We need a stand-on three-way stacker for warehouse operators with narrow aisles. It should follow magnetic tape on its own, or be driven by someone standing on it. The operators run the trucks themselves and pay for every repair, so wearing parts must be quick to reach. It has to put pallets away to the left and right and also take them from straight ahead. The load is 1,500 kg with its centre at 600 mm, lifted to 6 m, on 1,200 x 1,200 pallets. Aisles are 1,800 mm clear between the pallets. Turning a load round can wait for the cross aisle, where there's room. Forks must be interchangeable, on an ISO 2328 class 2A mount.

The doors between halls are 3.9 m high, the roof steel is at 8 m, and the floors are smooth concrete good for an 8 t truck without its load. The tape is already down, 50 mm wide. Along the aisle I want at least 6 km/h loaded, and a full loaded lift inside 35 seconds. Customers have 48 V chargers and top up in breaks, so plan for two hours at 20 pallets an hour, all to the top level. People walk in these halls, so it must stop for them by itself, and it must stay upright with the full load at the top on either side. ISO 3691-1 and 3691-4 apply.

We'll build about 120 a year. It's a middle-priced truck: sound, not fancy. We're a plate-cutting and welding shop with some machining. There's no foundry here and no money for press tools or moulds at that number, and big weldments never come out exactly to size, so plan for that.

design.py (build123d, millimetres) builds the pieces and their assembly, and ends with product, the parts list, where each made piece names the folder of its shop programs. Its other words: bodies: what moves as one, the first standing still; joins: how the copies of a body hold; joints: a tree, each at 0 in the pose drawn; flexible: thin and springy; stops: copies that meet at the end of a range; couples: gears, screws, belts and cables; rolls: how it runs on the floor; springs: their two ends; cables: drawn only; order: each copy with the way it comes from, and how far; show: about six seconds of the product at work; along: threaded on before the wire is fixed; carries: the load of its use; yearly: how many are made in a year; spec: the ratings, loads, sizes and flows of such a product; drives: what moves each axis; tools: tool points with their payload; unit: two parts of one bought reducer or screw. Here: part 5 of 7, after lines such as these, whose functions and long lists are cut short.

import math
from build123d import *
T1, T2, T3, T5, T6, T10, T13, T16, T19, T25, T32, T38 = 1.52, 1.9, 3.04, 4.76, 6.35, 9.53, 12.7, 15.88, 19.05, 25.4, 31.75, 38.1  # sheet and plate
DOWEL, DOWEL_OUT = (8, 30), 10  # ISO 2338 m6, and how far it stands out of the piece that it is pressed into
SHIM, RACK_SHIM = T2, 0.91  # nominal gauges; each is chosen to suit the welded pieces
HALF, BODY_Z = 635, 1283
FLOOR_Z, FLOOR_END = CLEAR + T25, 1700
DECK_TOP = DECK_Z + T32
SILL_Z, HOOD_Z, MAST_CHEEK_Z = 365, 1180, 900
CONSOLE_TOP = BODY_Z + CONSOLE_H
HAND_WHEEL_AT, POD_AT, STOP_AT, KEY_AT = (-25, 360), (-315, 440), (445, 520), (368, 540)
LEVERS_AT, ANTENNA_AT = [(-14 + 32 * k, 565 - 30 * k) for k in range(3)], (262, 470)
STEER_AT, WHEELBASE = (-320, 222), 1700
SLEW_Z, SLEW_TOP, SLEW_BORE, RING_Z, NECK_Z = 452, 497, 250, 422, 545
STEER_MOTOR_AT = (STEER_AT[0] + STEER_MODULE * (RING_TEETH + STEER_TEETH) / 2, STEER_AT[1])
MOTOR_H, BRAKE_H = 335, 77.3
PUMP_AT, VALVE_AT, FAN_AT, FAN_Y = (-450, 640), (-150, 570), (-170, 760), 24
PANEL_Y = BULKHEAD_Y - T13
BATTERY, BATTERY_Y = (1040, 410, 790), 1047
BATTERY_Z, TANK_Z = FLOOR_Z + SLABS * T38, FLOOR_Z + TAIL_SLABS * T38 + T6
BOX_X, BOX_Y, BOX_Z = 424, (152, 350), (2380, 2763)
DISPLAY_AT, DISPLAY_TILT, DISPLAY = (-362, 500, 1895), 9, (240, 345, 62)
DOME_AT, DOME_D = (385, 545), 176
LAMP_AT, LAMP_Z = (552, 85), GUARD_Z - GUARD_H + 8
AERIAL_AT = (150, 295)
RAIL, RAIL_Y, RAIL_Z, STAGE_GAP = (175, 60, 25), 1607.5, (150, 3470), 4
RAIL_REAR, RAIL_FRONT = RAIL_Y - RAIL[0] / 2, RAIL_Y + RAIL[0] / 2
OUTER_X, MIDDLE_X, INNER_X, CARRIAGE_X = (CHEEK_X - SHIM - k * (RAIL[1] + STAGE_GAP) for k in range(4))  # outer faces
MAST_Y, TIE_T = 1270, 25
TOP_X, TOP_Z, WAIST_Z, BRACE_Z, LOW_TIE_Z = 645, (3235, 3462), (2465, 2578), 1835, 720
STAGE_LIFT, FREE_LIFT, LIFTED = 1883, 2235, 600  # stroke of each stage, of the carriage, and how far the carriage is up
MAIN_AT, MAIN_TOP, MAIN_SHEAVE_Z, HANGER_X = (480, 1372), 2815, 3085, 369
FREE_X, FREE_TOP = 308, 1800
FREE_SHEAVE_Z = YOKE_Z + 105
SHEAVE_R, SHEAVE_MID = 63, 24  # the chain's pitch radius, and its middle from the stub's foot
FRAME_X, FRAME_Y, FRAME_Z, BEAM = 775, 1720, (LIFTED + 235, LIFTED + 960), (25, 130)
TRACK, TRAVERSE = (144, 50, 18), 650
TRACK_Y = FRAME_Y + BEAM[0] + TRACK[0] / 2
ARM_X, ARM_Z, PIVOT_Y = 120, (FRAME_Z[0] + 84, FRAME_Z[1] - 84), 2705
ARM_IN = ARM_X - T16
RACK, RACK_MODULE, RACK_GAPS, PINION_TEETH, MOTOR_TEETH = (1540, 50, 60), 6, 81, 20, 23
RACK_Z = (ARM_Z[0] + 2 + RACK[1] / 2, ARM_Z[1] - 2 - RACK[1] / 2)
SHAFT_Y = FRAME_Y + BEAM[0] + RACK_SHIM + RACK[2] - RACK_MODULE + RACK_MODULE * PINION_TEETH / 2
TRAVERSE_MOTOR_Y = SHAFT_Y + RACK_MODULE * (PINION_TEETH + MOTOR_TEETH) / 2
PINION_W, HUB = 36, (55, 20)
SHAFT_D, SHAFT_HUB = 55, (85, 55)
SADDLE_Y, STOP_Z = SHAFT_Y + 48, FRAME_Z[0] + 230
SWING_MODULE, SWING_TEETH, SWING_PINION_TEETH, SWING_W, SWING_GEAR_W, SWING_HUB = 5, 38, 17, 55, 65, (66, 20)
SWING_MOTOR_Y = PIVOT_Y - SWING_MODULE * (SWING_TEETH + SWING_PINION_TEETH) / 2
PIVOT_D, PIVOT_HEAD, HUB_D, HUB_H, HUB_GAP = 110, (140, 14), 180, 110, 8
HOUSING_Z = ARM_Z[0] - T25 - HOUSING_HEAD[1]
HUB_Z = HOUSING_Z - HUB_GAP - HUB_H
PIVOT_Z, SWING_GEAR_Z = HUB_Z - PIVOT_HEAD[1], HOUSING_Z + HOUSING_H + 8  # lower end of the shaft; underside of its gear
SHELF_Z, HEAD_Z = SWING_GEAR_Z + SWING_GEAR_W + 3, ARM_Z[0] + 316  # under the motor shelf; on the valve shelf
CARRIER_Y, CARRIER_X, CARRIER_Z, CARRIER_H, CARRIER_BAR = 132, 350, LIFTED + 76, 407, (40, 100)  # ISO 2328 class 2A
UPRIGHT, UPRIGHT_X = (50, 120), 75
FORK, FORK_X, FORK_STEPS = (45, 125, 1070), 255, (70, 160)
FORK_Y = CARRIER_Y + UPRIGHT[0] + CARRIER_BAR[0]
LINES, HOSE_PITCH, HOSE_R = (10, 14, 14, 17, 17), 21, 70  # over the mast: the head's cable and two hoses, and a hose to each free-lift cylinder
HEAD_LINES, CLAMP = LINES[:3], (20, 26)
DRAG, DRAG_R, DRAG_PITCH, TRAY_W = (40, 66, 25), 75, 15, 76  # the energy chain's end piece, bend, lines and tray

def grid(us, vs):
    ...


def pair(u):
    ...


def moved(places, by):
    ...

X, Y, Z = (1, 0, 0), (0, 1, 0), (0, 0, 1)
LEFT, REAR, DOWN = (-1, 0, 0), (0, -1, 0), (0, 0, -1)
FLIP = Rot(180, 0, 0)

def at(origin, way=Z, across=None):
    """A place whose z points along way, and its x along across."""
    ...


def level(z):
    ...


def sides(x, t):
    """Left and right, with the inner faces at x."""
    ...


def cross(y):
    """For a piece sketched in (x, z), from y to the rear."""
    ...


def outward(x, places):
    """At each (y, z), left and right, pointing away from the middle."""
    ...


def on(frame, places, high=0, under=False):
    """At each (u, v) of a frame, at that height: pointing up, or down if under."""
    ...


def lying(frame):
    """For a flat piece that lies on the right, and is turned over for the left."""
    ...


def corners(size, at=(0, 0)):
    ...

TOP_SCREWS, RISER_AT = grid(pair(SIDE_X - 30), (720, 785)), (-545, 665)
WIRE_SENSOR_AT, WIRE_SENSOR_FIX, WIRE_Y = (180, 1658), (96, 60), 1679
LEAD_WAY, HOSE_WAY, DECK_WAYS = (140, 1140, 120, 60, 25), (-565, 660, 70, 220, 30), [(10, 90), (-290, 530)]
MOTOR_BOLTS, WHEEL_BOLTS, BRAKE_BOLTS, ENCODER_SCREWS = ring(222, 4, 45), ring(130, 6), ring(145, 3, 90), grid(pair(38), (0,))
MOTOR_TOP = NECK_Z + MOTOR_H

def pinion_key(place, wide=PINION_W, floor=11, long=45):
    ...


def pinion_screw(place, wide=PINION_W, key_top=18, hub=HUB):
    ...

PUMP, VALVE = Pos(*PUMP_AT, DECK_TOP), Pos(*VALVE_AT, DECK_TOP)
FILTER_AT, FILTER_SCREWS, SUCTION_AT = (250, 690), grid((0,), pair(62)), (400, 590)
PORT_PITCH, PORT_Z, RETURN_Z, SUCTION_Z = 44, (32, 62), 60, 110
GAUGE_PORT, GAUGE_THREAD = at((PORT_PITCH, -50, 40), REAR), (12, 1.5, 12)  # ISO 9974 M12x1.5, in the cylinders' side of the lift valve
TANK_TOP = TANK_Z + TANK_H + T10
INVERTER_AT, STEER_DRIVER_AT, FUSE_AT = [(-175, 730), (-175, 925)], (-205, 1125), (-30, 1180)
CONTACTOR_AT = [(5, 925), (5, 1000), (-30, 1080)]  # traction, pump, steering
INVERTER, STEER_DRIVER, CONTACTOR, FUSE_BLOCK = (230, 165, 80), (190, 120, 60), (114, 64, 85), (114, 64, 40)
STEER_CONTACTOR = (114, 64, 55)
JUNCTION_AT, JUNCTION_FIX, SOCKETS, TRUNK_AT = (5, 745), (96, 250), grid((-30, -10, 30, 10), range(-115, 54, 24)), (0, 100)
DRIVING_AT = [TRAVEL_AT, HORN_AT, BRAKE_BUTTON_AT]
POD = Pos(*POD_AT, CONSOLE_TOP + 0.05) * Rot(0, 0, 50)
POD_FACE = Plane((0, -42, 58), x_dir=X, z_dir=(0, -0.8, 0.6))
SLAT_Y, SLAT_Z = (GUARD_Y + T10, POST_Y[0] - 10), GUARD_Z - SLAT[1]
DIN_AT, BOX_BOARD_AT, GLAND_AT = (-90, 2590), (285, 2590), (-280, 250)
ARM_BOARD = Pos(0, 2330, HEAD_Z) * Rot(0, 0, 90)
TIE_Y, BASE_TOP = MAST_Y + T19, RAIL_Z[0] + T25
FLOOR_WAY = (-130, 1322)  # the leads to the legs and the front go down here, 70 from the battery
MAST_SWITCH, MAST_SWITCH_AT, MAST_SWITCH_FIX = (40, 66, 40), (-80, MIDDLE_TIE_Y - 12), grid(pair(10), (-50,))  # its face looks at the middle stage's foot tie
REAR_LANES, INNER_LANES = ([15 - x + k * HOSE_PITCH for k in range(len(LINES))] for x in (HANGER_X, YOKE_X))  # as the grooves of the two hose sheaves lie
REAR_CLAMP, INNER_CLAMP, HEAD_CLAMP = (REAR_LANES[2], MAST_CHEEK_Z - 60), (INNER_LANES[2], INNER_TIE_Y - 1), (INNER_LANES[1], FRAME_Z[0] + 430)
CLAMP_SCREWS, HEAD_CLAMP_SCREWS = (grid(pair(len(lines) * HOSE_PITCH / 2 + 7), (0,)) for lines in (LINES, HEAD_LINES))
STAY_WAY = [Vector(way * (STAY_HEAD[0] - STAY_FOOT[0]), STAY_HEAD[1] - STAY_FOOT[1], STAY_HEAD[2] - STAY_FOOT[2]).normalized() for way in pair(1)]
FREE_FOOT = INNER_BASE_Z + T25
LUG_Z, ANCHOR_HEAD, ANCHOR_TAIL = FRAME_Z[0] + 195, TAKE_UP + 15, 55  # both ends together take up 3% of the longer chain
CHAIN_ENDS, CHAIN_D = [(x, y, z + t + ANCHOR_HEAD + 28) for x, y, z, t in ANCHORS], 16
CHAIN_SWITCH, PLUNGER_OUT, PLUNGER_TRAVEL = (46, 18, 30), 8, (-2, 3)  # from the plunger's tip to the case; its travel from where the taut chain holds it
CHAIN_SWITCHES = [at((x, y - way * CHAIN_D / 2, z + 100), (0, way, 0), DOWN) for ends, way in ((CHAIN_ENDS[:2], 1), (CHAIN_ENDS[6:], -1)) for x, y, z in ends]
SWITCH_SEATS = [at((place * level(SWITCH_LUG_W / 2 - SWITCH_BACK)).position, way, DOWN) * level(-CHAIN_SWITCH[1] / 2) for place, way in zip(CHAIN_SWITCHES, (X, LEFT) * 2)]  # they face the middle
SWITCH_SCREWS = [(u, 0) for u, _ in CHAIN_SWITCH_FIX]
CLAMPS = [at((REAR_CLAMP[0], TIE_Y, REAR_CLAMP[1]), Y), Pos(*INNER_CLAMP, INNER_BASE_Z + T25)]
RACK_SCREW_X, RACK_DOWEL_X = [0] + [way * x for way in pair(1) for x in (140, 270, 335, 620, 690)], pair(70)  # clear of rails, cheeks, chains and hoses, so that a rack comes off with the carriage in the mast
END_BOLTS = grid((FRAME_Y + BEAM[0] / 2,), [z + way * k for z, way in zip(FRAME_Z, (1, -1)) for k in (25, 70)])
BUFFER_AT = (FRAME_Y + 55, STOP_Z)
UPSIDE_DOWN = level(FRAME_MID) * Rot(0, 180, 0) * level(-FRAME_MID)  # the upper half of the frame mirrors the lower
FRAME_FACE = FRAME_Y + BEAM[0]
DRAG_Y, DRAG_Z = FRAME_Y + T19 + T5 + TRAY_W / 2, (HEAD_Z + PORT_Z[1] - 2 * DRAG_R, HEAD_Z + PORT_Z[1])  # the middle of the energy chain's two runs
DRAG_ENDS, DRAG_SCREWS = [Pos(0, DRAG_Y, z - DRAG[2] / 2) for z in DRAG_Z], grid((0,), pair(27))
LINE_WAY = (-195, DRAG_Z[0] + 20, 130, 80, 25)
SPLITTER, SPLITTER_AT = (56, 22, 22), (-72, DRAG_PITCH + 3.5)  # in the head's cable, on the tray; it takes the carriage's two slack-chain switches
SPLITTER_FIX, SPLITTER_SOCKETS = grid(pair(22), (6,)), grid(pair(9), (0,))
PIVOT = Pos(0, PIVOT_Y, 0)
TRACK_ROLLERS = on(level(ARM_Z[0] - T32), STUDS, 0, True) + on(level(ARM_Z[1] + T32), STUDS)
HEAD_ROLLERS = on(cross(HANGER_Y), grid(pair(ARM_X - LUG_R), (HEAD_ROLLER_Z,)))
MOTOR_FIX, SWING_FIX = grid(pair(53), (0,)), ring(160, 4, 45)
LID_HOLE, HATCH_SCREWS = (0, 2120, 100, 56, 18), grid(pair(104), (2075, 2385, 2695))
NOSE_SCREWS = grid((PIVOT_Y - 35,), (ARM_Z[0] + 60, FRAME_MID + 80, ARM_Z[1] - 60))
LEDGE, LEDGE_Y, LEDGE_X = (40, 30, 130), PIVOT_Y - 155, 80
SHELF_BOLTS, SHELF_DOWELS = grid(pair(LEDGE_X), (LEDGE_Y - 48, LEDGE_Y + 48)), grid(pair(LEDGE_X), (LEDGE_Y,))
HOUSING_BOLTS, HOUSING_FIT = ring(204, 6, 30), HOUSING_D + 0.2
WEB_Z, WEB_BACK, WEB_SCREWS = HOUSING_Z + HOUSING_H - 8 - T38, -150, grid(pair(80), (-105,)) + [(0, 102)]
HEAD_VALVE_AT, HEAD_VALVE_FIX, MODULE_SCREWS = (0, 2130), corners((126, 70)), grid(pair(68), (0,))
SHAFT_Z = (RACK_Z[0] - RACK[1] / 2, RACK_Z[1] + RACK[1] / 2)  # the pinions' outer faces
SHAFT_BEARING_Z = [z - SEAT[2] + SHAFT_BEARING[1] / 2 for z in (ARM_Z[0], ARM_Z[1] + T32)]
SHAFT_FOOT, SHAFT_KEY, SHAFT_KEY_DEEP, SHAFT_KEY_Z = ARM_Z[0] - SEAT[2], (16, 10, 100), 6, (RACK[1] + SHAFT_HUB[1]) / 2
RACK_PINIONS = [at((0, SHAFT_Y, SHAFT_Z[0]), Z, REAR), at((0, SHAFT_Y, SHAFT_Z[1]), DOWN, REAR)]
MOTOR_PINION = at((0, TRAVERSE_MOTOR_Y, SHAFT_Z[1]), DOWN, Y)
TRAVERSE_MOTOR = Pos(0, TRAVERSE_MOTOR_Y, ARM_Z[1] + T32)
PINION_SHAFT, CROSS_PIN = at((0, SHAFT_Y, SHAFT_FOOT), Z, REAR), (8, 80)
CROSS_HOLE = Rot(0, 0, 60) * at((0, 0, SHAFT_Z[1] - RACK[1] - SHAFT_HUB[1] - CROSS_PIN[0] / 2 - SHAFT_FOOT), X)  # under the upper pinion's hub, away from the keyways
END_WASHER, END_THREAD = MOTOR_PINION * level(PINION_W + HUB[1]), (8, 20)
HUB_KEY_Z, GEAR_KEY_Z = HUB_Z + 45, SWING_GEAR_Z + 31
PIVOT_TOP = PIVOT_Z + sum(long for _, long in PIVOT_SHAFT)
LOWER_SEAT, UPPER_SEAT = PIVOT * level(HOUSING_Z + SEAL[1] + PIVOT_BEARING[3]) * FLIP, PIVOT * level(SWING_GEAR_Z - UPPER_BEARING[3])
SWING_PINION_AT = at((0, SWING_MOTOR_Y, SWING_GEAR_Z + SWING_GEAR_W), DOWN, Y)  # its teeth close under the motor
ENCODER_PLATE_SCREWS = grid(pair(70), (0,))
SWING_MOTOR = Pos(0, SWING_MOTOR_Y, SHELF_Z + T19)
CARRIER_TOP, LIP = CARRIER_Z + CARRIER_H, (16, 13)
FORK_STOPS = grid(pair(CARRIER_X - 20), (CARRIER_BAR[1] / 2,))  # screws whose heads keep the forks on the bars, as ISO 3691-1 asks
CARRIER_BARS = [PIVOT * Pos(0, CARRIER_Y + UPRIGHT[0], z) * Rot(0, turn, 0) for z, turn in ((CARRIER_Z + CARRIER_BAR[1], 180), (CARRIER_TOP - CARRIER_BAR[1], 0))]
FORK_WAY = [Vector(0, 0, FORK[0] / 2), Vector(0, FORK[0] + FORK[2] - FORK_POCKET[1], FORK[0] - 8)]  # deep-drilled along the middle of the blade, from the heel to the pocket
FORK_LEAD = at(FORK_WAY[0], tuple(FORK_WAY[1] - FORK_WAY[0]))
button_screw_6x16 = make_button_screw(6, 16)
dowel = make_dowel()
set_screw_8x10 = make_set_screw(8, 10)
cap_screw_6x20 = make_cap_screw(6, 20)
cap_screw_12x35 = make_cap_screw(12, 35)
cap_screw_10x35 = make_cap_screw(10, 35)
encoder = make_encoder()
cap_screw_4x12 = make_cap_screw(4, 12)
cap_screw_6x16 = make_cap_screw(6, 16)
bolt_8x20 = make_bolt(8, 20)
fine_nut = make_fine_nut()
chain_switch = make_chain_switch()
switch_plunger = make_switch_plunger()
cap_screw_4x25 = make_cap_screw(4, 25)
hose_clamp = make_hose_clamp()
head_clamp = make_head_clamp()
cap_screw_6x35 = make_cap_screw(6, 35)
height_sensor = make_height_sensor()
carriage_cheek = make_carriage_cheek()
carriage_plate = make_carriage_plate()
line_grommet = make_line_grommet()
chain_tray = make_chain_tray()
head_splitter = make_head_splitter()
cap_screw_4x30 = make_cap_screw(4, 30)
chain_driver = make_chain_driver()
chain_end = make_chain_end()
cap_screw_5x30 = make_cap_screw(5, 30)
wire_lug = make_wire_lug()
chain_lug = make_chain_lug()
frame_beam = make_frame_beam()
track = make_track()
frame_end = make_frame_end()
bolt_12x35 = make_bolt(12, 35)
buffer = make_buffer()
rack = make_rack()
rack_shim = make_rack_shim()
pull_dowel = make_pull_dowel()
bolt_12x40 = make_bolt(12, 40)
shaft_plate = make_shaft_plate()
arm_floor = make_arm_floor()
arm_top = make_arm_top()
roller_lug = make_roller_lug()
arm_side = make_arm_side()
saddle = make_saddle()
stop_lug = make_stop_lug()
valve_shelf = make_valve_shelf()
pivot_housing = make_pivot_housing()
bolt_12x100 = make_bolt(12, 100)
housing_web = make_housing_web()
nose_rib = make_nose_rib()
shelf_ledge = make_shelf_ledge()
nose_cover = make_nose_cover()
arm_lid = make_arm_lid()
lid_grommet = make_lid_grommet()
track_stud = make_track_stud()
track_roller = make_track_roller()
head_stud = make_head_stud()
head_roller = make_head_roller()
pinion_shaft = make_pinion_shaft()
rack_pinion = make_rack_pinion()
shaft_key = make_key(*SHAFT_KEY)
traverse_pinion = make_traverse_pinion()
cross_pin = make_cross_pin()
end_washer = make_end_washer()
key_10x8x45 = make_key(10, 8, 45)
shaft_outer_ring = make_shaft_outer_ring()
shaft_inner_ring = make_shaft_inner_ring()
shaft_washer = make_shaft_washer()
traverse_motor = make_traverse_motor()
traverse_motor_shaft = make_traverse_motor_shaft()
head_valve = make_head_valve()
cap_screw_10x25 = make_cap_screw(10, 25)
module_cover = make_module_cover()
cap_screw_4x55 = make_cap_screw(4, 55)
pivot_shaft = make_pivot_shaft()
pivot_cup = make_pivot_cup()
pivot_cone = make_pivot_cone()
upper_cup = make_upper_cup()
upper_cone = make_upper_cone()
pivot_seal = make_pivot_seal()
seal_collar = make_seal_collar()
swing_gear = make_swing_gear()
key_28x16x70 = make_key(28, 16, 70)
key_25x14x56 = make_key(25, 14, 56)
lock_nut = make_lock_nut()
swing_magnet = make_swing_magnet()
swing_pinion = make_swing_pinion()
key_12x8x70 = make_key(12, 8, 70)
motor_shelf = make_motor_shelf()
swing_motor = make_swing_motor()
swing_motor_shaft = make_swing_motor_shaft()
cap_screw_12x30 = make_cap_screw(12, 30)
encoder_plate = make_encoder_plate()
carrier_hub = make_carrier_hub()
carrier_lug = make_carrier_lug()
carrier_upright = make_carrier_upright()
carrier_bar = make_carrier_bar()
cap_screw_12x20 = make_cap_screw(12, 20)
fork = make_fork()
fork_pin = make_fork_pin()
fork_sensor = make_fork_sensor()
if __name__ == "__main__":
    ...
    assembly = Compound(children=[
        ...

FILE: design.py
        *[place * chain_switch for place in CHAIN_SWITCHES],  # Chain switch
        *[place * switch_plunger for place in CHAIN_SWITCHES],  # Switch plunger
        *[place * cap_screw_4x25 for place in [spot for seat in SWITCH_SEATS for spot in on(seat, SWITCH_SCREWS, CHAIN_SWITCH[1])]],  # Chain switch screw
        *[place * hose_clamp for place in CLAMPS],  # Hose clamp
        *[place * head_clamp for place in on(cross(FRAME_Y), [HEAD_CLAMP])],  # Head clamp
        *[place * cap_screw_6x35 for place in [spot for place in CLAMPS for spot in on(place, CLAMP_SCREWS, CLAMP[1])] + on(cross(FRAME_Y), moved(HEAD_CLAMP_SCREWS, HEAD_CLAMP), CLAMP[1])],  # Clamp screw
        Pos(*WIRE_SENSOR_AT, FLOOR_Z) * height_sensor,  # Height sensor-1
        *[place * cap_screw_6x20 for place in on(level(FLOOR_Z + 8), corners(WIRE_SENSOR_FIX, WIRE_SENSOR_AT))],  # Height sensor screw
        *[place * carriage_cheek for place in sides(CARRIAGE_X - T38, T38)],  # Carriage cheek
        cross(FRAME_Y + T19) * carriage_plate,  # Carriage plate-1
        *[place * line_grommet for place in on(cross(FRAME_Y + T19), [LINE_WAY[:2]])],  # Line grommet
        DRAG_ENDS[0] * chain_tray,  # Chain tray-1
        DRAG_ENDS[0] * Pos(*SPLITTER_AT) * head_splitter,  # Head splitter-1
        *[place * cap_screw_4x30 for place in on(DRAG_ENDS[0], moved(SPLITTER_FIX, SPLITTER_AT), SPLITTER[2])],  # Splitter screw
        level(DRAG_Z[1] - DRAG[2] / 2 - T6) * chain_driver,  # Chain driver-1
        *[place * chain_end for place in DRAG_ENDS],  # Chain end
        *[place * cap_screw_5x30 for place in [spot for place in DRAG_ENDS for spot in on(place, DRAG_SCREWS, DRAG[2])]],  # Chain end screw
        level(LUG_Z) * wire_lug,  # Wire lug-1
        *[place * chain_lug for place in lying(level(LUG_Z))(T25)],  # Chain lug
        *[place * frame_beam for place in [half * Pos(-FRAME_X, FRAME_Y, FRAME_Z[0]) for half in (Pos(), UPSIDE_DOWN)]],  # Frame beam
        *[place * track for place in [half * at((-FRAME_X, TRACK_Y, FRAME_Z[0]), X) for half in (Pos(), UPSIDE_DOWN)]],  # Track
        *[place * frame_end for place in sides(FRAME_X, T16)],  # Frame end
        *[place * bolt_12x35 for place in outward(FRAME_X + T16, END_BOLTS)],  # End bolt
        *[place * buffer for place in outward(FRAME_X, [BUFFER_AT])],  # Buffer
        *[place * rack for place in [at((0, FRAME_FACE + RACK_SHIM, z), Y) for z in RACK_Z]],  # Rack
        *[place * rack_shim for place in [at((0, FRAME_FACE, z), Y) for z in RACK_Z]],  # Rack shim
        *[place * pull_dowel for place in on(cross(FRAME_FACE + DOWEL_OUT), grid(RACK_DOWEL_X, RACK_Z))],  # Rack dowel
        *[place * bolt_12x40 for place in on(cross(FRAME_Y), grid(RACK_SCREW_X, RACK_Z))],  # Rack screw
        *[place * shaft_plate for place in (level(ARM_Z[0] - T32), level(ARM_Z[1]))],  # Shaft plate
        level(ARM_Z[0] - T25) * arm_floor,  # Arm floor-1
        level(ARM_Z[1]) * arm_top,  # Arm top-1
        *[place * roller_lug for place in [place * level(-T25) for place in HEAD_ROLLERS]],  # Roller lug
        *[place * arm_side for place in sides(ARM_IN, T16)],  # Arm side
        cross(SADDLE_Y + T25) * saddle,  # Saddle-1
        level(STOP_Z - T19 / 2) * stop_lug,  # Stop lug-1
        level(HEAD_Z - T13) * valve_shelf,  # Valve shelf-1
        PIVOT * level(HOUSING_Z) * pivot_housing,  # Pivot housing-1
        *[place * bolt_12x100 for place in on(PIVOT, HOUSING_BOLTS, HOUSING_Z, True)],  # Housing bolt
        PIVOT * level(WEB_Z) * housing_web,  # Housing web-1
        cross(PIVOT_Y + WEB_BACK + T19 + 8) * nose_rib,  # Nose rib-1
        *[place * shelf_ledge for place in [Pos(0, LEDGE_Y, SHELF_Z - LEDGE[1]) * Rot(0, 0, turn) * Pos(-LEDGE[2] / 2, -ARM_IN) for turn in pair(90)]],  # Shelf ledge
        Pos() * nose_cover,  # Nose cover-1
        *[place * button_screw_6x16 for place in outward(ARM_X + T3, NOSE_SCREWS)],  # Nose screw
        level(ARM_Z[1] + T25) * arm_lid,  # Arm lid-1
        Pos(*LID_HOLE[:2], ARM_Z[1] + T25) * lid_grommet,  # Lid grommet-1
        *[place * button_screw_6x16 for place in on(level(ARM_Z[1] + T25 + T3), HATCH_SCREWS)],  # Arm lid screw
        *[place * track_stud for place in TRACK_ROLLERS],  # Track stud
        *[place * track_roller for place in TRACK_ROLLERS],  # Track roller
        *[place * head_stud for place in HEAD_ROLLERS],  # Head stud
        *[place * head_roller for place in HEAD_ROLLERS],  # Head roller
        *[place * fine_nut for place in [place * level(-T25) * FLIP for place in HEAD_ROLLERS]],  # Stud nut
        PINION_SHAFT * pinion_shaft,  # Pinion shaft-1
        PINION_SHAFT * CROSS_HOLE * cross_pin,  # Cross pin-1
        *[place * rack_pinion for place in RACK_PINIONS],  # Rack pinion
        *[place * shaft_key for place in [place * Rot(0, 0, turn) * Pos(SHAFT_D / 2 - SHAFT_KEY_DEEP, 0, SHAFT_KEY_Z) for turn in (0, 180) for place in RACK_PINIONS]],  # Shaft key
        *[place * set_screw_8x10 for place in [pinion_screw(place, RACK[1], SHAFT_D / 2 - SHAFT_KEY_DEEP + SHAFT_KEY[1], SHAFT_HUB) for place in RACK_PINIONS]],  # Shaft set screw
        MOTOR_PINION * traverse_pinion,  # Traverse pinion-1
        pinion_key(MOTOR_PINION) * key_10x8x45,  # Traverse key-1
        pinion_screw(MOTOR_PINION, PINION_W, 19) * set_screw_8x10,  # Traverse set screw-1
        END_WASHER * end_washer,  # End washer-1
        END_WASHER * level(T5) * bolt_8x20,  # End screw-1
        *[place * shaft_outer_ring for place in [Pos(0, SHAFT_Y, z) for z in SHAFT_BEARING_Z]],  # Shaft outer ring
        *[place * shaft_inner_ring for place in [Pos(0, SHAFT_Y, z) for z in SHAFT_BEARING_Z]],  # Shaft inner ring
        Pos(0, SHAFT_Y, SHAFT_Z[0] - 1) * shaft_washer,  # Shaft washer-1
        TRAVERSE_MOTOR * traverse_motor,  # Traverse motor-1
        TRAVERSE_MOTOR * Rot(0, 0, 90) * traverse_motor_shaft,  # Traverse motor shaft-1
        *[place * cap_screw_12x35 for place in on(TRAVERSE_MOTOR, MOTOR_FIX, 16)],  # Traverse bolt
        Pos(*HEAD_VALVE_AT, HEAD_Z) * head_valve,  # Head valve-1
        *[place * cap_screw_10x25 for place in on(Pos(*HEAD_VALVE_AT, HEAD_Z), HEAD_VALVE_FIX, 15)],  # Head valve bolt
        Pos(*ARM_BOARD.position) * module_cover,  # Module cover-1
        *[place * cap_screw_4x55 for place in on(Pos(*ARM_BOARD.position), MODULE_SCREWS, 48)],  # Module screw
        PIVOT * level(PIVOT_Z) * pivot_shaft,  # Pivot shaft-1
        LOWER_SEAT * pivot_cup,  # Pivot cup-1
        LOWER_SEAT * pivot_cone,  # Pivot cone-1
        UPPER_SEAT * upper_cup,  # Upper cup-1
        UPPER_SEAT * upper_cone,  # Upper cone-1
        PIVOT * level(HOUSING_Z + 1) * pivot_seal,  # Pivot seal-1
        PIVOT * level(HUB_Z + HUB_H) * seal_collar,  # Seal collar-1
        PIVOT * level(SWING_GEAR_Z) * swing_gear,  # Swing gear-1
        PIVOT * Pos(PIVOT_D / 2 - 10, 0, HUB_KEY_Z) * key_28x16x70,  # Hub key-1
        PIVOT * Pos(36, 0, GEAR_KEY_Z) * key_25x14x56,  # Gear key-1
        PIVOT * level(SWING_GEAR_Z + SWING_GEAR_W) * lock_nut,  # Lock nut-1
        PIVOT * level(PIVOT_TOP) * swing_magnet,  # Swing magnet-1
        SWING_PINION_AT * swing_pinion,  # Swing pinion-1
        pinion_key(SWING_PINION_AT, SWING_W, 15, 70) * key_12x8x70,  # Swing key-1
        pinion_screw(SWING_PINION_AT, SWING_W, 23, SWING_HUB) * set_screw_8x10,  # Swing set screw-1
        level(SHELF_Z) * motor_shelf,  # Motor shelf-1
        *[place * cap_screw_10x35 for place in on(level(SHELF_Z + T19), SHELF_BOLTS)],  # Shelf bolt
        *[place * dowel for place in on(level(SHELF_Z + DOWEL_OUT), SHELF_DOWELS, 0, True)],  # Shelf dowel
        SWING_MOTOR * Rot(0, 0, 180) * swing_motor,  # Swing motor-1
        SWING_MOTOR * Rot(0, 0, 90) * swing_motor_shaft,  # Swing motor shaft-1
        *[place * cap_screw_12x30 for place in on(SWING_MOTOR, SWING_FIX, 16)],  # Swing bolt
        PIVOT * level(SHELF_Z + T19) * encoder_plate,  # Encoder plate-1
        *[place * cap_screw_6x16 for place in on(PIVOT, ENCODER_PLATE_SCREWS, SHELF_Z + T19 + T6)],  # Encoder plate screw
        PIVOT * level(SHELF_Z + T19 + T6) * encoder,  # Swing encoder-1
        *[place * cap_screw_4x12 for place in on(PIVOT, ENCODER_SCREWS, SHELF_Z + T19 + T6 + 5)],  # Swing encoder screw
        PIVOT * level(HUB_Z) * carrier_hub,  # Carrier hub-1
        *[place * carrier_lug for place in [PIVOT * level(HUB_Z + z) for z in (6, HUB_H - 6 - T25)]],  # Carrier lug
        *[place * carrier_upright for place in [PIVOT * at((x + UPRIGHT[1] / 2, CARRIER_Y, CARRIER_Z + 25), LEFT, Z) for x in pair(UPRIGHT_X)]],  # Carrier upright
        *[place * carrier_bar for place in CARRIER_BARS],  # Carrier bar
        *[place * cap_screw_12x20 for place in [spot for place in CARRIER_BARS for spot in on(place * cross(CARRIER_BAR[0]), FORK_STOPS, 0, True)]],  # Fork stop
        *[place * fork for place in [PIVOT * Pos(x, FORK_Y, LIFTED) for x in pair(FORK_X)]],  # Fork

        *[place * fork_pin for place in on(PIVOT, grid(pair(FORK_X), (FORK_Y - LIP[0] / 2,)), CARRIER_TOP + 25)],  # Fork pin
        *[place * fork_sensor for place in [PIVOT * at((x, FORK_Y + FORK[0] + FORK[2], LIFTED + FORK[0] - 8), REAR) for x in pair(FORK_X)]],  # Fork sensor
    ])


# ================================================================ product
S355, S235, DC01, C45, CRMO, AL = "structural steel S355", "mild steel S235", "steel DC01", "steel C45", "alloy steel 42CrMo4", "aluminium 5052-H32"
GREEN, BLACK, GREY, ORANGE = "#a6dc14 paint", "#232527 paint", "#55585a paint", "#c8601e rubber"
STEEL, DARK, ZINCED = "ground steel", "blackened steel", "zinc steel"
HOSE, WIRE, LIVE = "black rubber", "#1c1c1c plastic", "orange plastic"


def copies(name, last, first=1):
    return [f"{name}-{k}" for k in range(first, last + 1)]


def hinge(name, base, origin, axis, moves=None, **more):
    return {"name": name, "type": "hinge", "on": base, "moves": moves or name, "at": list(origin), "axis": list(axis), **more}


def slide(name, base, moves, origin, axis, low, high, **more):
    return {**hinge(name, base, origin, axis, moves), "type": "slide", "range": [low, high], **more}


def idlers(name, places, bases):
    """Wheels that turn freely about their places' z."""
    return [hinge(f"{name} {k}", base, place.position, place.z_axis.direction) for k, (place, base) in enumerate(zip(places, bases), 1)]


def joined(how, a, b):
    return [[first, second, how] for first, second in zip(a, b)]


def put(pieces, way=None, travel=0):
    return {"put": pieces, **({"from": list(way), "travel": travel} if way else {})}


def each(pieces, way, travel):
    return [put([piece], way, travel) for piece in pieces]


def rollers(first, last, side, way, travel):
    """The mast rollers first to last, and the two side rollers from side on, of one rail or cheek."""
    bearings = [put([f"Roller inner ring-{k}", f"Mast roller-{k}"], way, travel) for k in range(first, last + 1)]
    bushed = [{"group": f"side roller set {k}", "steps": [put([f"Side roller-{k}"]), put([f"Side bush-{2 * k - 1}"], REAR, 30), put([f"Side bush-{2 * k}"], Y, 30)]} for k in (side, side + 1)]
    welded = put(copies("Roller stub", last, first) + copies("Side lug", 2 * side + 2, 2 * side - 1), way, travel)
    pinned = [*each([f"@side roller set {k}" for k in (side, side + 1)], way, travel), put(copies("Side pin", side + 1, side), REAR, 400)]
    return [welded, *bearings, put(copies("Roller circlip", last, first), way, travel), *bushed, *pinned]


def roller_seats(last, first=1):
    return [copy for name in ("Roller stub", "Roller inner ring", "Roller circlip") for copy in copies(name, last, first)]


def side_seats(last, first=1):
    return copies("Side pin", last, first) + copies("Side lug", 2 * last, 2 * first - 1)


def steered(pieces, *path):
    return {"put": pieces, "path": [list(move) for move in path]}


def stay_steps(k, way):
    up, down = (tuple(round(v * sign, 4) for v in STAY_WAY[k - 1]) for sign in (1, -1))
    return [
        {"group": f"stay sleeve {k}", "steps": [put([f"Stay sleeve-{k}"]), put([f"Left-hand plug-{k}"], down, 20), put([f"Stay plug-{3 * k - 2}"], up, 20)]},
        {"group": f"lower eye {k}", "steps": [put([f"Left-hand eye-{k}"]), put([f"Left-hand nut-{k}"], up, 80)]},
        {"group": f"upper eye {k}", "steps": [put([f"Stay eye-{k}"]), put([f"Eye nut-{k}"], down, 80)]},
        {"group": f"stay {k}", "steps": [
            put([f"Stay tube-{k}"]),
            put([f"Stay plug-{3 * k - 1}"], down, 20),
            put([f"Stay plug-{3 * k}"], up, 20),
            *each([f"Stay adjuster-{k}", f"Adjuster nut-{2 * k}", f"Adjuster nut-{2 * k - 1}", f"@stay sleeve {k}", f"@lower eye {k}"], down, 110),
            put([f"@upper eye {k}"], up, 50),
        ]},
        put([f"@stay {k}"], way, 170),
    ]


def cable(d, finish, *way):
    """Through corners (x, y, z), or (x, y, z, radius); a body's name carries the corners that follow it."""
    body, spots = "chassis", []
    for item in way:
        if isinstance(item, str):
            body = item
        else:
            spots.append((body, Vector(*item[:3]), item[3] if len(item) > 3 else (3 if finish == HOSE else 3.4) * d))
    legs = [(b[1] - a[1]).normalized() for a, b in zip(spots, spots[1:])]
    through = []
    for (body, corner, radius), before, after in zip(spots, legs[:1] + legs, legs + legs[-1:]):
        back = radius * math.tan(math.radians(before.get_angle(after)) / 2)
        for point, heading in ((corner - before * back, before), (corner + after * back, after)):
            if not through or math.dist(point, through[-1][1]) > 1:
                through.append([body, [round(v, 2) for v in point], [round(v, 4) for v in heading]])
    return {"d": d, "finish": finish, "through": through}


def over(body, x, y, z, r=SHEAVE_R):
    """Up behind a sheave and down in front of it."""
    return [body, (x, y - r, z + r, r), (x, y + r, z + r, r)]


def terminal(spot, size, k=None, count=2):
    """The tip of a power stud on the panel, or of the unit's plug."""
    if k is None:
        return (spot[0], PANEL_Y - T10 - size[2] - 12, spot[1] - size[1] / 4)
    return (spot[0] + (k - (count - 1) / 2) * 30, PANEL_Y - T10 - size[2] - 14, spot[1] + size[1] / 4)


def socket(k=None):
    """The tip of an M12 socket on the junction box, or of the roof harness's socket."""
    u, v = TRUNK_AT if k is None else SOCKETS[k]
    return (JUNCTION_AT[0] + u, PANEL_Y - T10 - 50, JUNCTION_AT[1] + v)


def out(tip, y):
    """From a terminal straight out to the rear."""
    return [tip, (tip[0], y, tip[2])]


def link(d, finish, a, b, y):
    return cable(d, finish, *out(a, y), *out(b, y)[::-1])


def port(k, row):
    """From a work port of the lift valve straight out to y."""
    return lambda y: [(VALVE_AT[0] + (k - 1) * PORT_PITCH, reach, DECK_TOP + PORT_Z[row]) for reach in (VALVE_AT[1] + 68, y)]


def past_battery(y, x, z):
    """In front of the pump, through the bulkhead and along the battery's left end."""
    return [(-400, y, z), (x, y, z)]


def up_the_mast(x, z, k):
    """Line k: along the battery, through the clamp on the low tie, over the main hose sheave, and down through the clamp on the inner stage."""
    rear, lane, inner = MAIN_AT[1] - HOSE_R, REAR_LANES[k], INNER_LANES[k]
    rise = [(x, rear, z, LOOP_R), (lane, rear, z, LOOP_R), (lane, rear, MAST_CHEEK_Z + 60)]
    return [*rise, *over("middle mast", lane, MAIN_AT[1], MAIN_SHEAVE_Z, HOSE_R), (lane, MAIN_AT[1] + HOSE_R, MAIN_SHEAVE_Z - 100), "inner mast", (inner, LOOP_Y[0], 620), (inner, LOOP_Y[0], LOOP_Z, LOOP_R)]


def along_the_chain(y):
    """From the energy chain's fixed end round its bend to its moving end."""
    end, far = DRAG[0] / 2, DRAG[0] / 2 + TRAVERSE / 2 + DRAG_R
    return ["carriage", (end, y, DRAG_Z[0]), (far, y, DRAG_Z[0], DRAG_R), (far, y, DRAG_Z[1], DRAG_R), "arm", (end, y, DRAG_Z[1])]


def to_the_carriage(x, z, k):
    """Line k of three: up the mast, over the free-lift hose sheave, and through the carriage plate."""
    lane, back, y = INNER_LANES[k], FRAME_Y - CLAMP[1] / 2, DRAG_Y + (1 - k) * DRAG_PITCH
    rise = [(lane, LOOP_Y[1], LOOP_Z, LOOP_R), (lane, LOOP_Y[1], 400), "free rams", (lane, RAIL_Y - HOSE_R, FREE_SHEAVE_Z - 100), *over("free rams", lane, RAIL_Y, FREE_SHEAVE_Z, HOSE_R), (lane, RAIL_Y + HOSE_R, FREE_SHEAVE_Z - 10)]
    fall = ["carriage", (lane, back, HEAD_CLAMP[1] + 20), (lane, back, DRAG_Z[0] + 38), (lane + 70, y, DRAG_Z[0])]
    return [*up_the_mast(x, z, k), *rise, *fall]


def to_the_arm(k):
    """Line k of three: through the energy chain and past the pinion shaft."""
    y, turn = DRAG_Y + (1 - k) * DRAG_PITCH, -65 - 14 * k
    return [*along_the_chain(y), (turn, y, DRAG_Z[1], -turn - 24), (turn, SHAFT_Y, DRAG_Z[1])]


def into_the_mast(k, x):
    """Lead k of seven: from the junction box along the battery's left end, and inside the mast's frame across to x."""
    z = 670 + 12 * k
    return [*out(socket((1, 8, 9, 16, 17, 24, 25)[k]), 680), (-60, 680, 620), (-300, 680, 620), *past_battery(780, -585, z), (-585, FLOOR_WAY[1], z), (x, FLOOR_WAY[1], z)]


def to_the_front(k, x):
    """Lead k of four: down through the mast base's grommet, and forward along the floor plate at x."""
    lane, z = FLOOR_WAY[0] + 6.5 * (k - 1.5), FLOOR_Z + 4
    return [*into_the_mast(k, lane), (lane, FLOOR_WAY[1], z), (x, 1430, z), (x, 1560, z)]


def to_a_chain_switch(k, z):
    """Along at this height, and up into switch k."""
    gland = (CHAIN_SWITCHES[k] * Pos(CHAIN_SWITCH[0] / 2 + 10, 0, -PLUNGER_OUT - CHAIN_SWITCH[2] / 2)).position
    return [(gland.X, gland.Y, z), tuple(gland)]


def splitter(u, v=DRAG_PITCH - SPLITTER_AT[1], high=DRAG[2] / 2):
    """A point on or over the carriage's splitter; without v and high, in the line of the head's cable."""
    return tuple((DRAG_ENDS[0] * Pos(*SPLITTER_AT) * Pos(u, v, high)).position)


def coils(centre, count, z):
    """The plugs on a valve block's solenoids."""
    return [(centre[0] + (k - (count - 1) / 2) * PORT_PITCH, centre[1] + y, z + 148) for k in range(count) for y in pair(25)]


def module(x, deep, high):
    """The lower terminals of a module on the cabinet's rail."""
    return (DIN_AT[0] + x, BOX_Y[1] - T1 - 10 - T6 - deep + 19, DIN_AT[1] - high / 2 - 10)


def jumper(a, b, z):
    return cable(5, WIRE, a, (*a[:2], z), (*b[:2], z), b)


TRACTION, PUMPING = ([terminal(spot, INVERTER, k, 5) for k in range(5)] + [terminal(spot, INVERTER)] for spot in INVERTER_AT)
STEERING = [terminal(STEER_DRIVER_AT, STEER_DRIVER, k, 5) for k in range(5)] + [terminal(STEER_DRIVER_AT, STEER_DRIVER)]
SWITCHED = [[terminal(spot, size, k) for k in (0, 1, None)] for spot, size in zip(CONTACTOR_AT, (CONTACTOR, CONTACTOR, STEER_CONTACTOR))]  # out, in, coil
FUSED = [terminal(FUSE_AT, FUSE_BLOCK, k, 3) for k in (0, 1, 2, None)]  # pump, traction, battery, small fuses
CONVERTER, CONTROLLER, RELAY, WIRELESS, TERMINALS = module(-185, 125, 125), module(-50, 85, 120), module(65, 115, 100), module(122, 95, 110), module(192, 50, 60)
POST_Z, UNDER_DASH = BATTERY_Z + BATTERY[2] + 6, CONSOLE_TOP - 45
LOOP_Z, SENSOR_PLUG = FREE_FOOT + CLAMP[1] / 2, (WIRE_SENSOR_AT[0], WIRE_SENSOR_AT[1] - 21, FLOOR_Z + 112)
LOOP_R = 60
LOOP_Y = [INNER_CLAMP[1] + y for y in pair(LOOP_R + CLAMP[0] / 2)]

# Supply rails
#   48 V, 600 A        battery (300 Ah, own protection), 2 x 70 mm2 to the fuse block; the inverters share this limit over CAN
#   48 V, 355 A fuse   fuse block, contactor 2 (500 A), pump inverter, 95 mm2; 360 A for the 28 s of a full lift
#   48 V, 250 A fuse   fuse block, contactor 1 (500 A), traction inverter, 70 mm2; 160 A at rated power
#   48 V, 50 A fuse    fuse block, steering contactor (80 A), steering controller, 6 mm2
#   48 V, 15 A fuse    fuse block to the converter by a lead of its own, 2 x 2.5 mm2; the key switch enables the converter
#   0 V                battery to each inverter, 95 and 70 mm2, and on to steering controller and converter; none goes through the frame
#   24 V, 20 A         converter, terminal block, and by two pairs of the roof harness to the junction box (16 A); one lead to each M12 socket
# Loads
#   traction motor, 400 A peak     inverter 1, 3 x 50 mm2, in a loop that follows the steering
#   brake 24 V 2 A, drive encoder  inverter 1, brake output and encoder input, down the steering axis
#   pump motor, 430 A peak         inverter 2, 3 x 50 mm2; its speed sensor on the encoder input
#   lift valve coils, 24 V 1 A     inverter 2, valve outputs
#   three contactor coils          safety relay, through the junction box, with their mirror contacts read back
#   four wheel brakes, 24 V 1 A    safety relay, through the junction box, a lead to each leg
#   two scanners                   junction box, 24 V; their safe outputs and field inputs go to the safety relay
#   warning lamp and sounder       board in the cabinet, one switched output; the sounder is also the horn
#   roof aerial                    wireless client, coaxial lead
#   steering motor and encoder     steering controller, 45 A, 3 x 6 mm2 and encoder input
#   head valve coils, 24 V 1 A     board in the arm, four switched outputs; 24 V and CAN come over both hose sheaves
#   traverse and swing encoders, fork tip sensors    board in the arm, CAN and inputs; the tip sensors' leads run in the forks' bores
#   mast switch, pressure sensor   junction box, 24 V; to the safety relay by two safe outputs, and by CANopen Safety
#   four slack-chain switches      safety relay, through the junction box; the carriage's two by a splitter and four cores of the head's cable
#   travel lever, horn button, brake button          junction box, 24 V; vehicle controller, and the brake button on the safety relay
#   fan, height sensor, guide sensors, tag reader, steering sender, levers, gauge    junction box, 24 V and CAN
#   display and dome camera        vehicle controller, 24 V and Ethernet
# Stop circuit: stop button, bumper with side edges, each scanner, presence pedal, key switch, brake button, mast switch and the slack-chain
# switches in series have two inputs each on the programmable safety relay. It also reads speed and direction from the drive encoder's
# second channel, and the forks' angle and the lift pressure by CANopen Safety.
#   key at hand        the travel lever drives and brakes by the motor, the three levers lift, traverse and swing, and the brake button
#                      sets all five brakes. The pedal only permits motion: stepping off stops the truck, and needs no reset
#   key at automatic   the pedal must be free; the scanner that leads stops the truck, and it goes on when the field is clear
#   always             stop button, bumper or edge drops both main contactors, the valves' supply and all five brakes at once, and the
#                      steering contactor at standstill, 2 s later at most; this latches until the key is turned off and on
#   slack chain        the plunger pushes the chain aside and opens: lowering, travel and the head stop, and only lifting is left
#   overload           over 88 bar in the free lift or 123 in the main lift at rest, 1,700 kg, the pump and travel stop, and only lowering
#                      is left; while lifting, the limits are 102 and 137 bar, for friction and flow
#   traverse ends      in both modes the head valve slows the arm to 0.03 m/s over the last 50, by its absolute encoder, and shuts at the buffer
#   over the legs      40 bar in the free lift at rest counts as a load; unless the forks point ahead, it is lowered under 300 only in the last
#                      50 of reach on its own side, and under 300 it can't be swung or drawn in
# Stopping: with the rated load carried sideways the drive wheel's grip, 4.7 kN, and the four wheel brakes, 1.7 kN, stop the truck from
# 7 km/h in 2.9 m with 0.2 s of response; empty it takes 2.6 m from 8 km/h. The fields reach 3.4 m beyond bumper and load.
# The relay's speed monitor allows 8 km/h empty and 7 laden. It allows only 0.3 m/s unless the mast switch sees the middle stage down and
# the swing encoder the forks sideways, or while the lowered load covers the front scanner; a broken lead reads as raised, and a height
# that disagrees with the mast switch stops the truck. With the load more than 450 off its middle it stands and lifts at 0.08 m/s,
# so a load wheel bears 2,270 kg rolling and 2,870 kg standing at most.
# Oil: tank, strainer, pump, lift valve; from there to the cylinders and the head valve, and back through the filter. The free lift
# holds the rated load with 82 bar and lifts it with 96, the main lift with 116 and 131, so one valve serves both and the free lift goes
# first. The lift's own relief opens at 140 bar; the pump's, at 145, serves the head.
# The hoses over the mast are thermoplastic SAE 100R18, 210 bar: DN8 bends to R45 and DN10 to R50, and the sheaves give them R61.
CABLES = [
    # lift chains
    *[cable(CHAIN_D, DARK, CHAIN_ENDS[k], *over("middle mast", CHAIN_ENDS[k][0], MAIN_AT[1], MAIN_SHEAVE_Z), "inner mast", CHAIN_ENDS[k + 2]) for k in (0, 1)],
    *[cable(CHAIN_D, DARK, "inner mast", CHAIN_ENDS[k], *over("free rams", CHAIN_ENDS[k][0], RAIL_Y, FREE_SHEAVE_Z), "carriage", CHAIN_ENDS[k + 2]) for k in (4, 5)],
    # 50 l/min: suction DN25, pressure DN12, return DN16
    cable(36, HOSE, (SUCTION_AT[0] - 66, SUCTION_AT[1], TANK_TOP + SUCTION_Z), (112, SUCTION_AT[1], TANK_TOP + SUCTION_Z), (112, SUCTION_AT[1], DECK_TOP - 110), (-200, PUMP_AT[1], DECK_TOP - 110), (PUMP_AT[0] + 44, PUMP_AT[1], DECK_TOP - 110)),
    cable(20, HOSE, (PUMP_AT[0], PUMP_AT[1] - 66, DECK_TOP - 110), (PUMP_AT[0], 495, DECK_TOP - 110), (-290, 530, DECK_TOP - 110), (-290, 530, 740), (VALVE_AT[0], 425, 740), (VALVE_AT[0], 425, DECK_TOP + PORT_Z[1]), (VALVE_AT[0], VALVE_AT[1] - 68, DECK_TOP + PORT_Z[1])),
    cable(22, HOSE, *port(2, 0)(710), (110, FILTER_AT[1], DECK_TOP + PORT_Z[0]), (110, FILTER_AT[1], TANK_TOP + RETURN_Z), (FILTER_AT[0] - 66, FILTER_AT[1], TANK_TOP + RETURN_Z)),
    # DN10 to each cylinder; those of the free lift leave one port by a tee
    cable(16, HOSE, *port(0, 0)(765), *past_battery(765, -550, 568), (-550, 1280, 568), (-MAIN_AT[0], 1280, 420), (-MAIN_AT[0], 1280, BASE_TOP + 60), (-MAIN_AT[0], MAIN_AT[1] - 35, BASE_TOP + 60)),
    cable(16, HOSE, *port(1, 0)(785), *past_battery(785, -572, 568), (-572, 1280, 568), (MAIN_AT[0], 1280, 568), (MAIN_AT[0], 1280, BASE_TOP + 60), (MAIN_AT[0], MAIN_AT[1] - 35, BASE_TOP + 60)),
    *[cable(LINES[k], HOSE, *port(0, 1)(760), *past_battery(760, -546, z), *up_the_mast(-546, z, k), (INNER_LANES[k], RAIL_REAR, LOOP_Z), (INNER_LANES[k], RAIL_Y, FREE_FOOT + 60), (way * (FREE_X - 34), RAIL_Y, FREE_FOOT + 60)) for k, z, way in ((3, 599, -1), (4, 625, 1))],
    # to the head: pressure and return DN8, and 24 V with CAN and the slack-chain circuit
    *[cable(LINES[k], HOSE, *port(k, 1)(y), *past_battery(y, x, z), *to_the_carriage(x, z, k), *to_the_arm(k), (end, 2012, DRAG_Z[1]), (end, HEAD_VALVE_AT[1] - 68, DRAG_Z[1])) for k, y, x, z, end in ((1, 777, -565, 620, PORT_PITCH / 2), (2, 794, -582, 599, -PORT_PITCH / 2))],
    cable(LINES[0], WIRE, *out(socket(0), 690), (-300, 690, 628), *past_battery(770, -560, 645), *to_the_carriage(-560, 645, 0), splitter(-SPLITTER[0] / 2)),
    cable(LINES[0], WIRE, "carriage", splitter(SPLITTER[0] / 2), *to_the_arm(0), (85, 2040, DRAG_Z[1]), (85, 2170, DRAG_Z[1]), (28, 2245, HEAD_Z + 16), (28, 2272, HEAD_Z + 16)),
    cable(DRAG[2], "black plastic", *along_the_chain(DRAG_Y)),
    # slack-chain switches, mast switch and pressure sensor
    *[cable(4, WIRE, *into_the_mast(5 + k, x), (x, FLOOR_WAY[1], WAIST_Z[1] + 3), (x, MAST_Y + 8, WAIST_Z[1] + 3), *to_a_chain_switch(k, WAIST_Z[1] + 3)) for k, x in enumerate((-53, -48))],
    *[cable(4, WIRE, "carriage", splitter(*spot, SPLITTER[2] + 10), (*splitter(*spot)[:2], z), (x, DRAG_Y - 15, z), (x, FRAME_Y - 28, z), *to_a_chain_switch(2 + k, z)) for k, (spot, x, z) in enumerate(zip(SPLITTER_SOCKETS, (-158, -150), (DRAG_Z[0] + 42, DRAG_Z[0] + 48)))],
    cable(5, WIRE, *into_the_mast(4, MAST_SWITCH_AT[0]), *[(MAST_SWITCH_AT[0], y, BASE_TOP + MAST_SWITCH[2] / 2) for y in (FLOOR_WAY[1], MAST_SWITCH_AT[1] - MAST_SWITCH[1] - 13)]),
    link(5, WIRE, socket(26), tuple((VALVE * GAUGE_PORT * level(62)).position), 425),
    # the height sensor's wire
    cable(2, "steel", (WIRE_SENSOR_AT[0], WIRE_Y, FLOOR_Z + 120), "carriage", (WIRE_SENSOR_AT[0], WIRE_Y, LUG_Z + T6)),
    # in the arm
    *[cable(10, HOSE, "arm", (x, HEAD_VALVE_AT[1] + 68, HEAD_Z + PORT_Z[1]), (x, 2236, HEAD_Z + PORT_Z[1]), (x, 2236, HEAD_Z + 200), (x, LID_HOLE[1], HEAD_Z + 200), (x, LID_HOLE[1], ARM_Z[1] + 175), (x * 0.8, TRAVERSE_MOTOR_Y + 58, ARM_Z[1] + 175)) for x in pair(PORT_PITCH / 2)],
    *[cable(10, HOSE, "arm", (x, HEAD_VALVE_AT[1] + 68, HEAD_Z + PORT_Z[0]), (x, 2250, HEAD_Z + PORT_Z[0]), (x * 0.7, 2250, HEAD_Z + 160), (x * 0.7, SWING_MOTOR_Y - 74, HEAD_Z + 160)) for x in pair(PORT_PITCH / 2)],
    *[cable(4, WIRE, "arm", (x - x / 8, 2272, HEAD_Z + 16), (x - x / 8, 2245, HEAD_Z + 16), (3.2 * x, 2225, HEAD_Z + 60), (3.2 * x, y + 45, z + 20), (x, y, z + 20), (x, y, z)) for x, y, z in coils(HEAD_VALVE_AT, 2, HEAD_Z)],
    cable(5, WIRE, "arm", (15, 2388, HEAD_Z + 16), (15, 2425, HEAD_Z + 16), (15, 2425, HEAD_Z + 215), (0, LID_HOLE[1], HEAD_Z + 215), (0, LID_HOLE[1], ARM_Z[1] + 205), (0, TRAVERSE_MOTOR_Y + 58, ARM_Z[1] + 205)),
    cable(5, WIRE, "arm", (28, 2388, HEAD_Z + 16), (28, 2420, HEAD_Z + 16), (80, 2450, HEAD_Z + 110), (80, PIVOT_Y - 40, HEAD_Z + 110), (0, PIVOT_Y, HEAD_Z + 110), (0, PIVOT_Y, SHELF_Z + T19 + T6 + 54)),
    *[cable(4, WIRE, "arm", (way * 5 - 10, 2388, HEAD_Z + 16), (way * 5 - 10, 2450, HEAD_Z + 16), (way * 5, 2450, ARM_Z[0] - 60), (way * 5, PIVOT_Y - 190, PIVOT_Z - 28), (way * 5, PIVOT_Y, PIVOT_Z - 28), "forks", (way * 60, PIVOT_Y + 120, LIFTED + 50), *[tuple((PIVOT * Pos(way * FORK_X, FORK_Y, LIFTED) * FORK_LEAD * level(z)).position) for z in (-70, math.dist(*FORK_WAY))]) for way in pair(1)],
    # 48 V
    *[cable(14, LIVE, (x, BATTERY_Y, POST_Z), (x, BATTERY_Y, LEAD_WAY[1]), (x, y, LEAD_WAY[1]), *out(FUSED[2], y)[::-1]) for x, y in ((103, 695), (117, 680))],
    cable(17, WIRE, (162, BATTERY_Y, POST_Z), (162, BATTERY_Y, LEAD_WAY[1]), (162, 605, LEAD_WAY[1]), *out(PUMPING[4], 605)[::-1]),
    cable(14, WIRE, (178, BATTERY_Y, POST_Z), (178, BATTERY_Y, LEAD_WAY[1]), (178, 585, LEAD_WAY[1]), (-40, 585, 1000), *out(TRACTION[4], 585)[::-1]),
    link(17, LIVE, FUSED[0], SWITCHED[1][1], 645),
    link(17, LIVE, SWITCHED[1][0], PUMPING[3], 645),
    link(14, LIVE, FUSED[1], SWITCHED[0][1], 625),
    link(14, LIVE, SWITCHED[0][0], TRACTION[3], 655),
    link(8, LIVE, FUSED[3], SWITCHED[2][1], 700),
    link(8, LIVE, SWITCHED[2][0], STEERING[3], 690),
    link(8, WIRE, PUMPING[4], STEERING[4], 682),
    link(6, WIRE, STEERING[4], FUSED[3], 705),
    *[cable(12, LIVE, *out(TRACTION[k], 600 - 16 * k), (TRACTION[k][0], 600 - 16 * k, 1090), (STEER_AT[0] + 25 * (k - 1), 430, 1090), "drive unit", (STEER_AT[0] + 25 * (k - 1), STEER_AT[1] + 107, 1000), (STEER_AT[0] + 25 * (k - 1), STEER_AT[1] + 107, NECK_Z + 330)) for k in range(3)],
    *[cable(12, LIVE, *out(PUMPING[k], 660 - 16 * k), (PUMPING[k][0] - 80, 660 - 16 * k, 1060 + 16 * k), (PUMP_AT[0] - 25 * (k - 1), PUMP_AT[1] + 108, 1060 + 16 * k), (PUMP_AT[0] - 25 * (k - 1), PUMP_AT[1] + 108, DECK_TOP + 420)) for k in range(3)],
    *[cable(6, finish, *out(tip, 380), (0, STEER_AT[1] + y, 1000), (0, STEER_AT[1] + y, DECK_TOP + 262), (STEER_MOTOR_AT[0] + 67, STEER_AT[1] + y, DECK_TOP + 262)) for tip, y, finish in zip([*STEERING[:3], STEERING[5]], (-12, -4, 4, 12), [LIVE] * 3 + [WIRE])],
    # signals on the panel and the deck
    cable(6, WIRE, *out(TRACTION[5], 660), (-300, 660, 720), (-300, 480, 1150), (*STEER_AT, 1150), "drive unit", (*STEER_AT, MOTOR_TOP + BRAKE_H + 54)),
    cable(5, WIRE, *out(TRACTION[5], 670), (-312, 670, 720), (-312, 490, 1165), (STEER_AT[0], STEER_AT[1] + 25, 1165), "drive unit", (STEER_AT[0] + 40, STEER_AT[1] + 45, 1040), (STEER_AT[0] + 40, STEER_AT[1] + 45, MOTOR_TOP + BRAKE_H)),
    *[cable(4, WIRE, *out(PUMPING[5], y), (x, y, z + 70), (x, y, z)) for x, y, z in coils(VALVE_AT, 3, DECK_TOP)],
    cable(5, WIRE, *out(PUMPING[5], 680), (-310, 680, DECK_TOP + 390), (-330, PUMP_AT[1] + 108, DECK_TOP + 390), (PUMP_AT[0] + 50, PUMP_AT[1] + 108, DECK_TOP + 390)),
    *[link(5, WIRE, socket(k), contactor[2], y) for k, contactor, y in zip((23, 15, 7), SWITCHED, (690, 682, 674))],
    link(6, WIRE, socket(2), TRACTION[5], 680),
    link(6, WIRE, TRACTION[5], PUMPING[5], 685),
    link(6, WIRE, PUMPING[5], STEERING[5], 680),
    cable(4, WIRE, *out(socket(19), 300), (30, 140, FAN_AT[1]), (-40, FAN_Y + 19, FAN_AT[1]), (FAN_AT[0] + 60, FAN_Y + 19, FAN_AT[1])),
    # console
    cable(6, WIRE, *out(socket(3), HAND_WHEEL_AT[1]), (*HAND_WHEEL_AT, 1100), (*HAND_WHEEL_AT, BODY_Z - 10)),
    cable(6, WIRE, *out(socket(4), 560), (-60, 560, 1240), (*POD_AT, 1240), *[tuple((POD * POD_FACE.location * level(z)).position) for z in (-52, -22)]),
    *[cable(5, WIRE, *out(socket(plug), 640), (55, 640, 900), (55, 640, 1225 + 6 * k), (*spot, 1225 + 6 * k), (*spot, UNDER_DASH)) for k, (plug, spot) in enumerate(zip((22, 21, 14, 13, 6, 5), [STOP_AT, KEY_AT, ANTENNA_AT, *LEVERS_AT]))],
    *[cable(5, WIRE, *out(socket(plug), 630), (62, 630, 900), (62, 630, 1207 + 6 * k), (*spot, 1207 + 6 * k), (*spot, UNDER_DASH)) for k, (plug, spot) in enumerate(zip((30, 29, 28), DRIVING_AT))],
    # roof
    cable(16, WIRE, *out(socket(), 560), (5, 560, 1200), (*RISER_AT, 1200), (*RISER_AT, 1400), (-572, 650, 1550), (-572, 650, 2340), (GLAND_AT[0] - 6, 480, 2320), (GLAND_AT[0] - 6, GLAND_AT[1], 2320), (GLAND_AT[0] - 6, GLAND_AT[1], 2450), (*TERMINALS[:2], 2450), TERMINALS),
    cable(8, LIVE, *out(FUSED[3], RISER_AT[1]), (RISER_AT[0] + 11.5, RISER_AT[1], FUSED[3][2]), (RISER_AT[0] + 11.5, RISER_AT[1], 1400), (-560, 650, 1550), (-560, 650, 2340), (GLAND_AT[0] + 8, 490, 2322), (GLAND_AT[0] + 8, GLAND_AT[1], 2322), (GLAND_AT[0] + 8, GLAND_AT[1], 2440), CONVERTER),
    cable(5, WIRE, (*AERIAL_AT, BOX_Z[1] - 16), (*AERIAL_AT, 2700), (*WIRELESS[:2], 2700), (*WIRELESS[:2], 2 * DIN_AT[1] - WIRELESS[2])),
    cable(4, WIRE, (*LAMP_AT, LAMP_Z + 16), (*LAMP_AT, 2306), (GLAND_AT[0], LAMP_AT[1], 2306), (GLAND_AT[0], GLAND_AT[1] - 12, 2306), (GLAND_AT[0], GLAND_AT[1] - 12, 2410), (372, BOX_Y[1] - 30, 2410), (372, BOX_Y[1] - 30, BOX_BOARD_AT[1] - 12), (BOX_BOARD_AT[0] + 58, BOX_Y[1] - 30, BOX_BOARD_AT[1] - 12)),
    cable(5, WIRE, CONTROLLER, (*CONTROLLER[:2], 2440), (GLAND_AT[0] + 6, GLAND_AT[1] + 8, 2440), (GLAND_AT[0] + 6, GLAND_AT[1] + 8, 2235), (-300, DISPLAY_AT[1], 2235), (-300, DISPLAY_AT[1], DISPLAY_AT[2] + 165)),
    cable(5, WIRE, CONTROLLER, (*CONTROLLER[:2], 2425), (GLAND_AT[0] + 6, GLAND_AT[1] - 8, 2425), (GLAND_AT[0] + 6, GLAND_AT[1] - 8, 2310), (GLAND_AT[0] + 30, DOME_AT[1], 2310), (*DOME_AT, 2310), (*DOME_AT, SLAT_Z - T5)),
    jumper(CONVERTER, TERMINALS, 2460),
    jumper(TERMINALS, CONTROLLER, 2475),
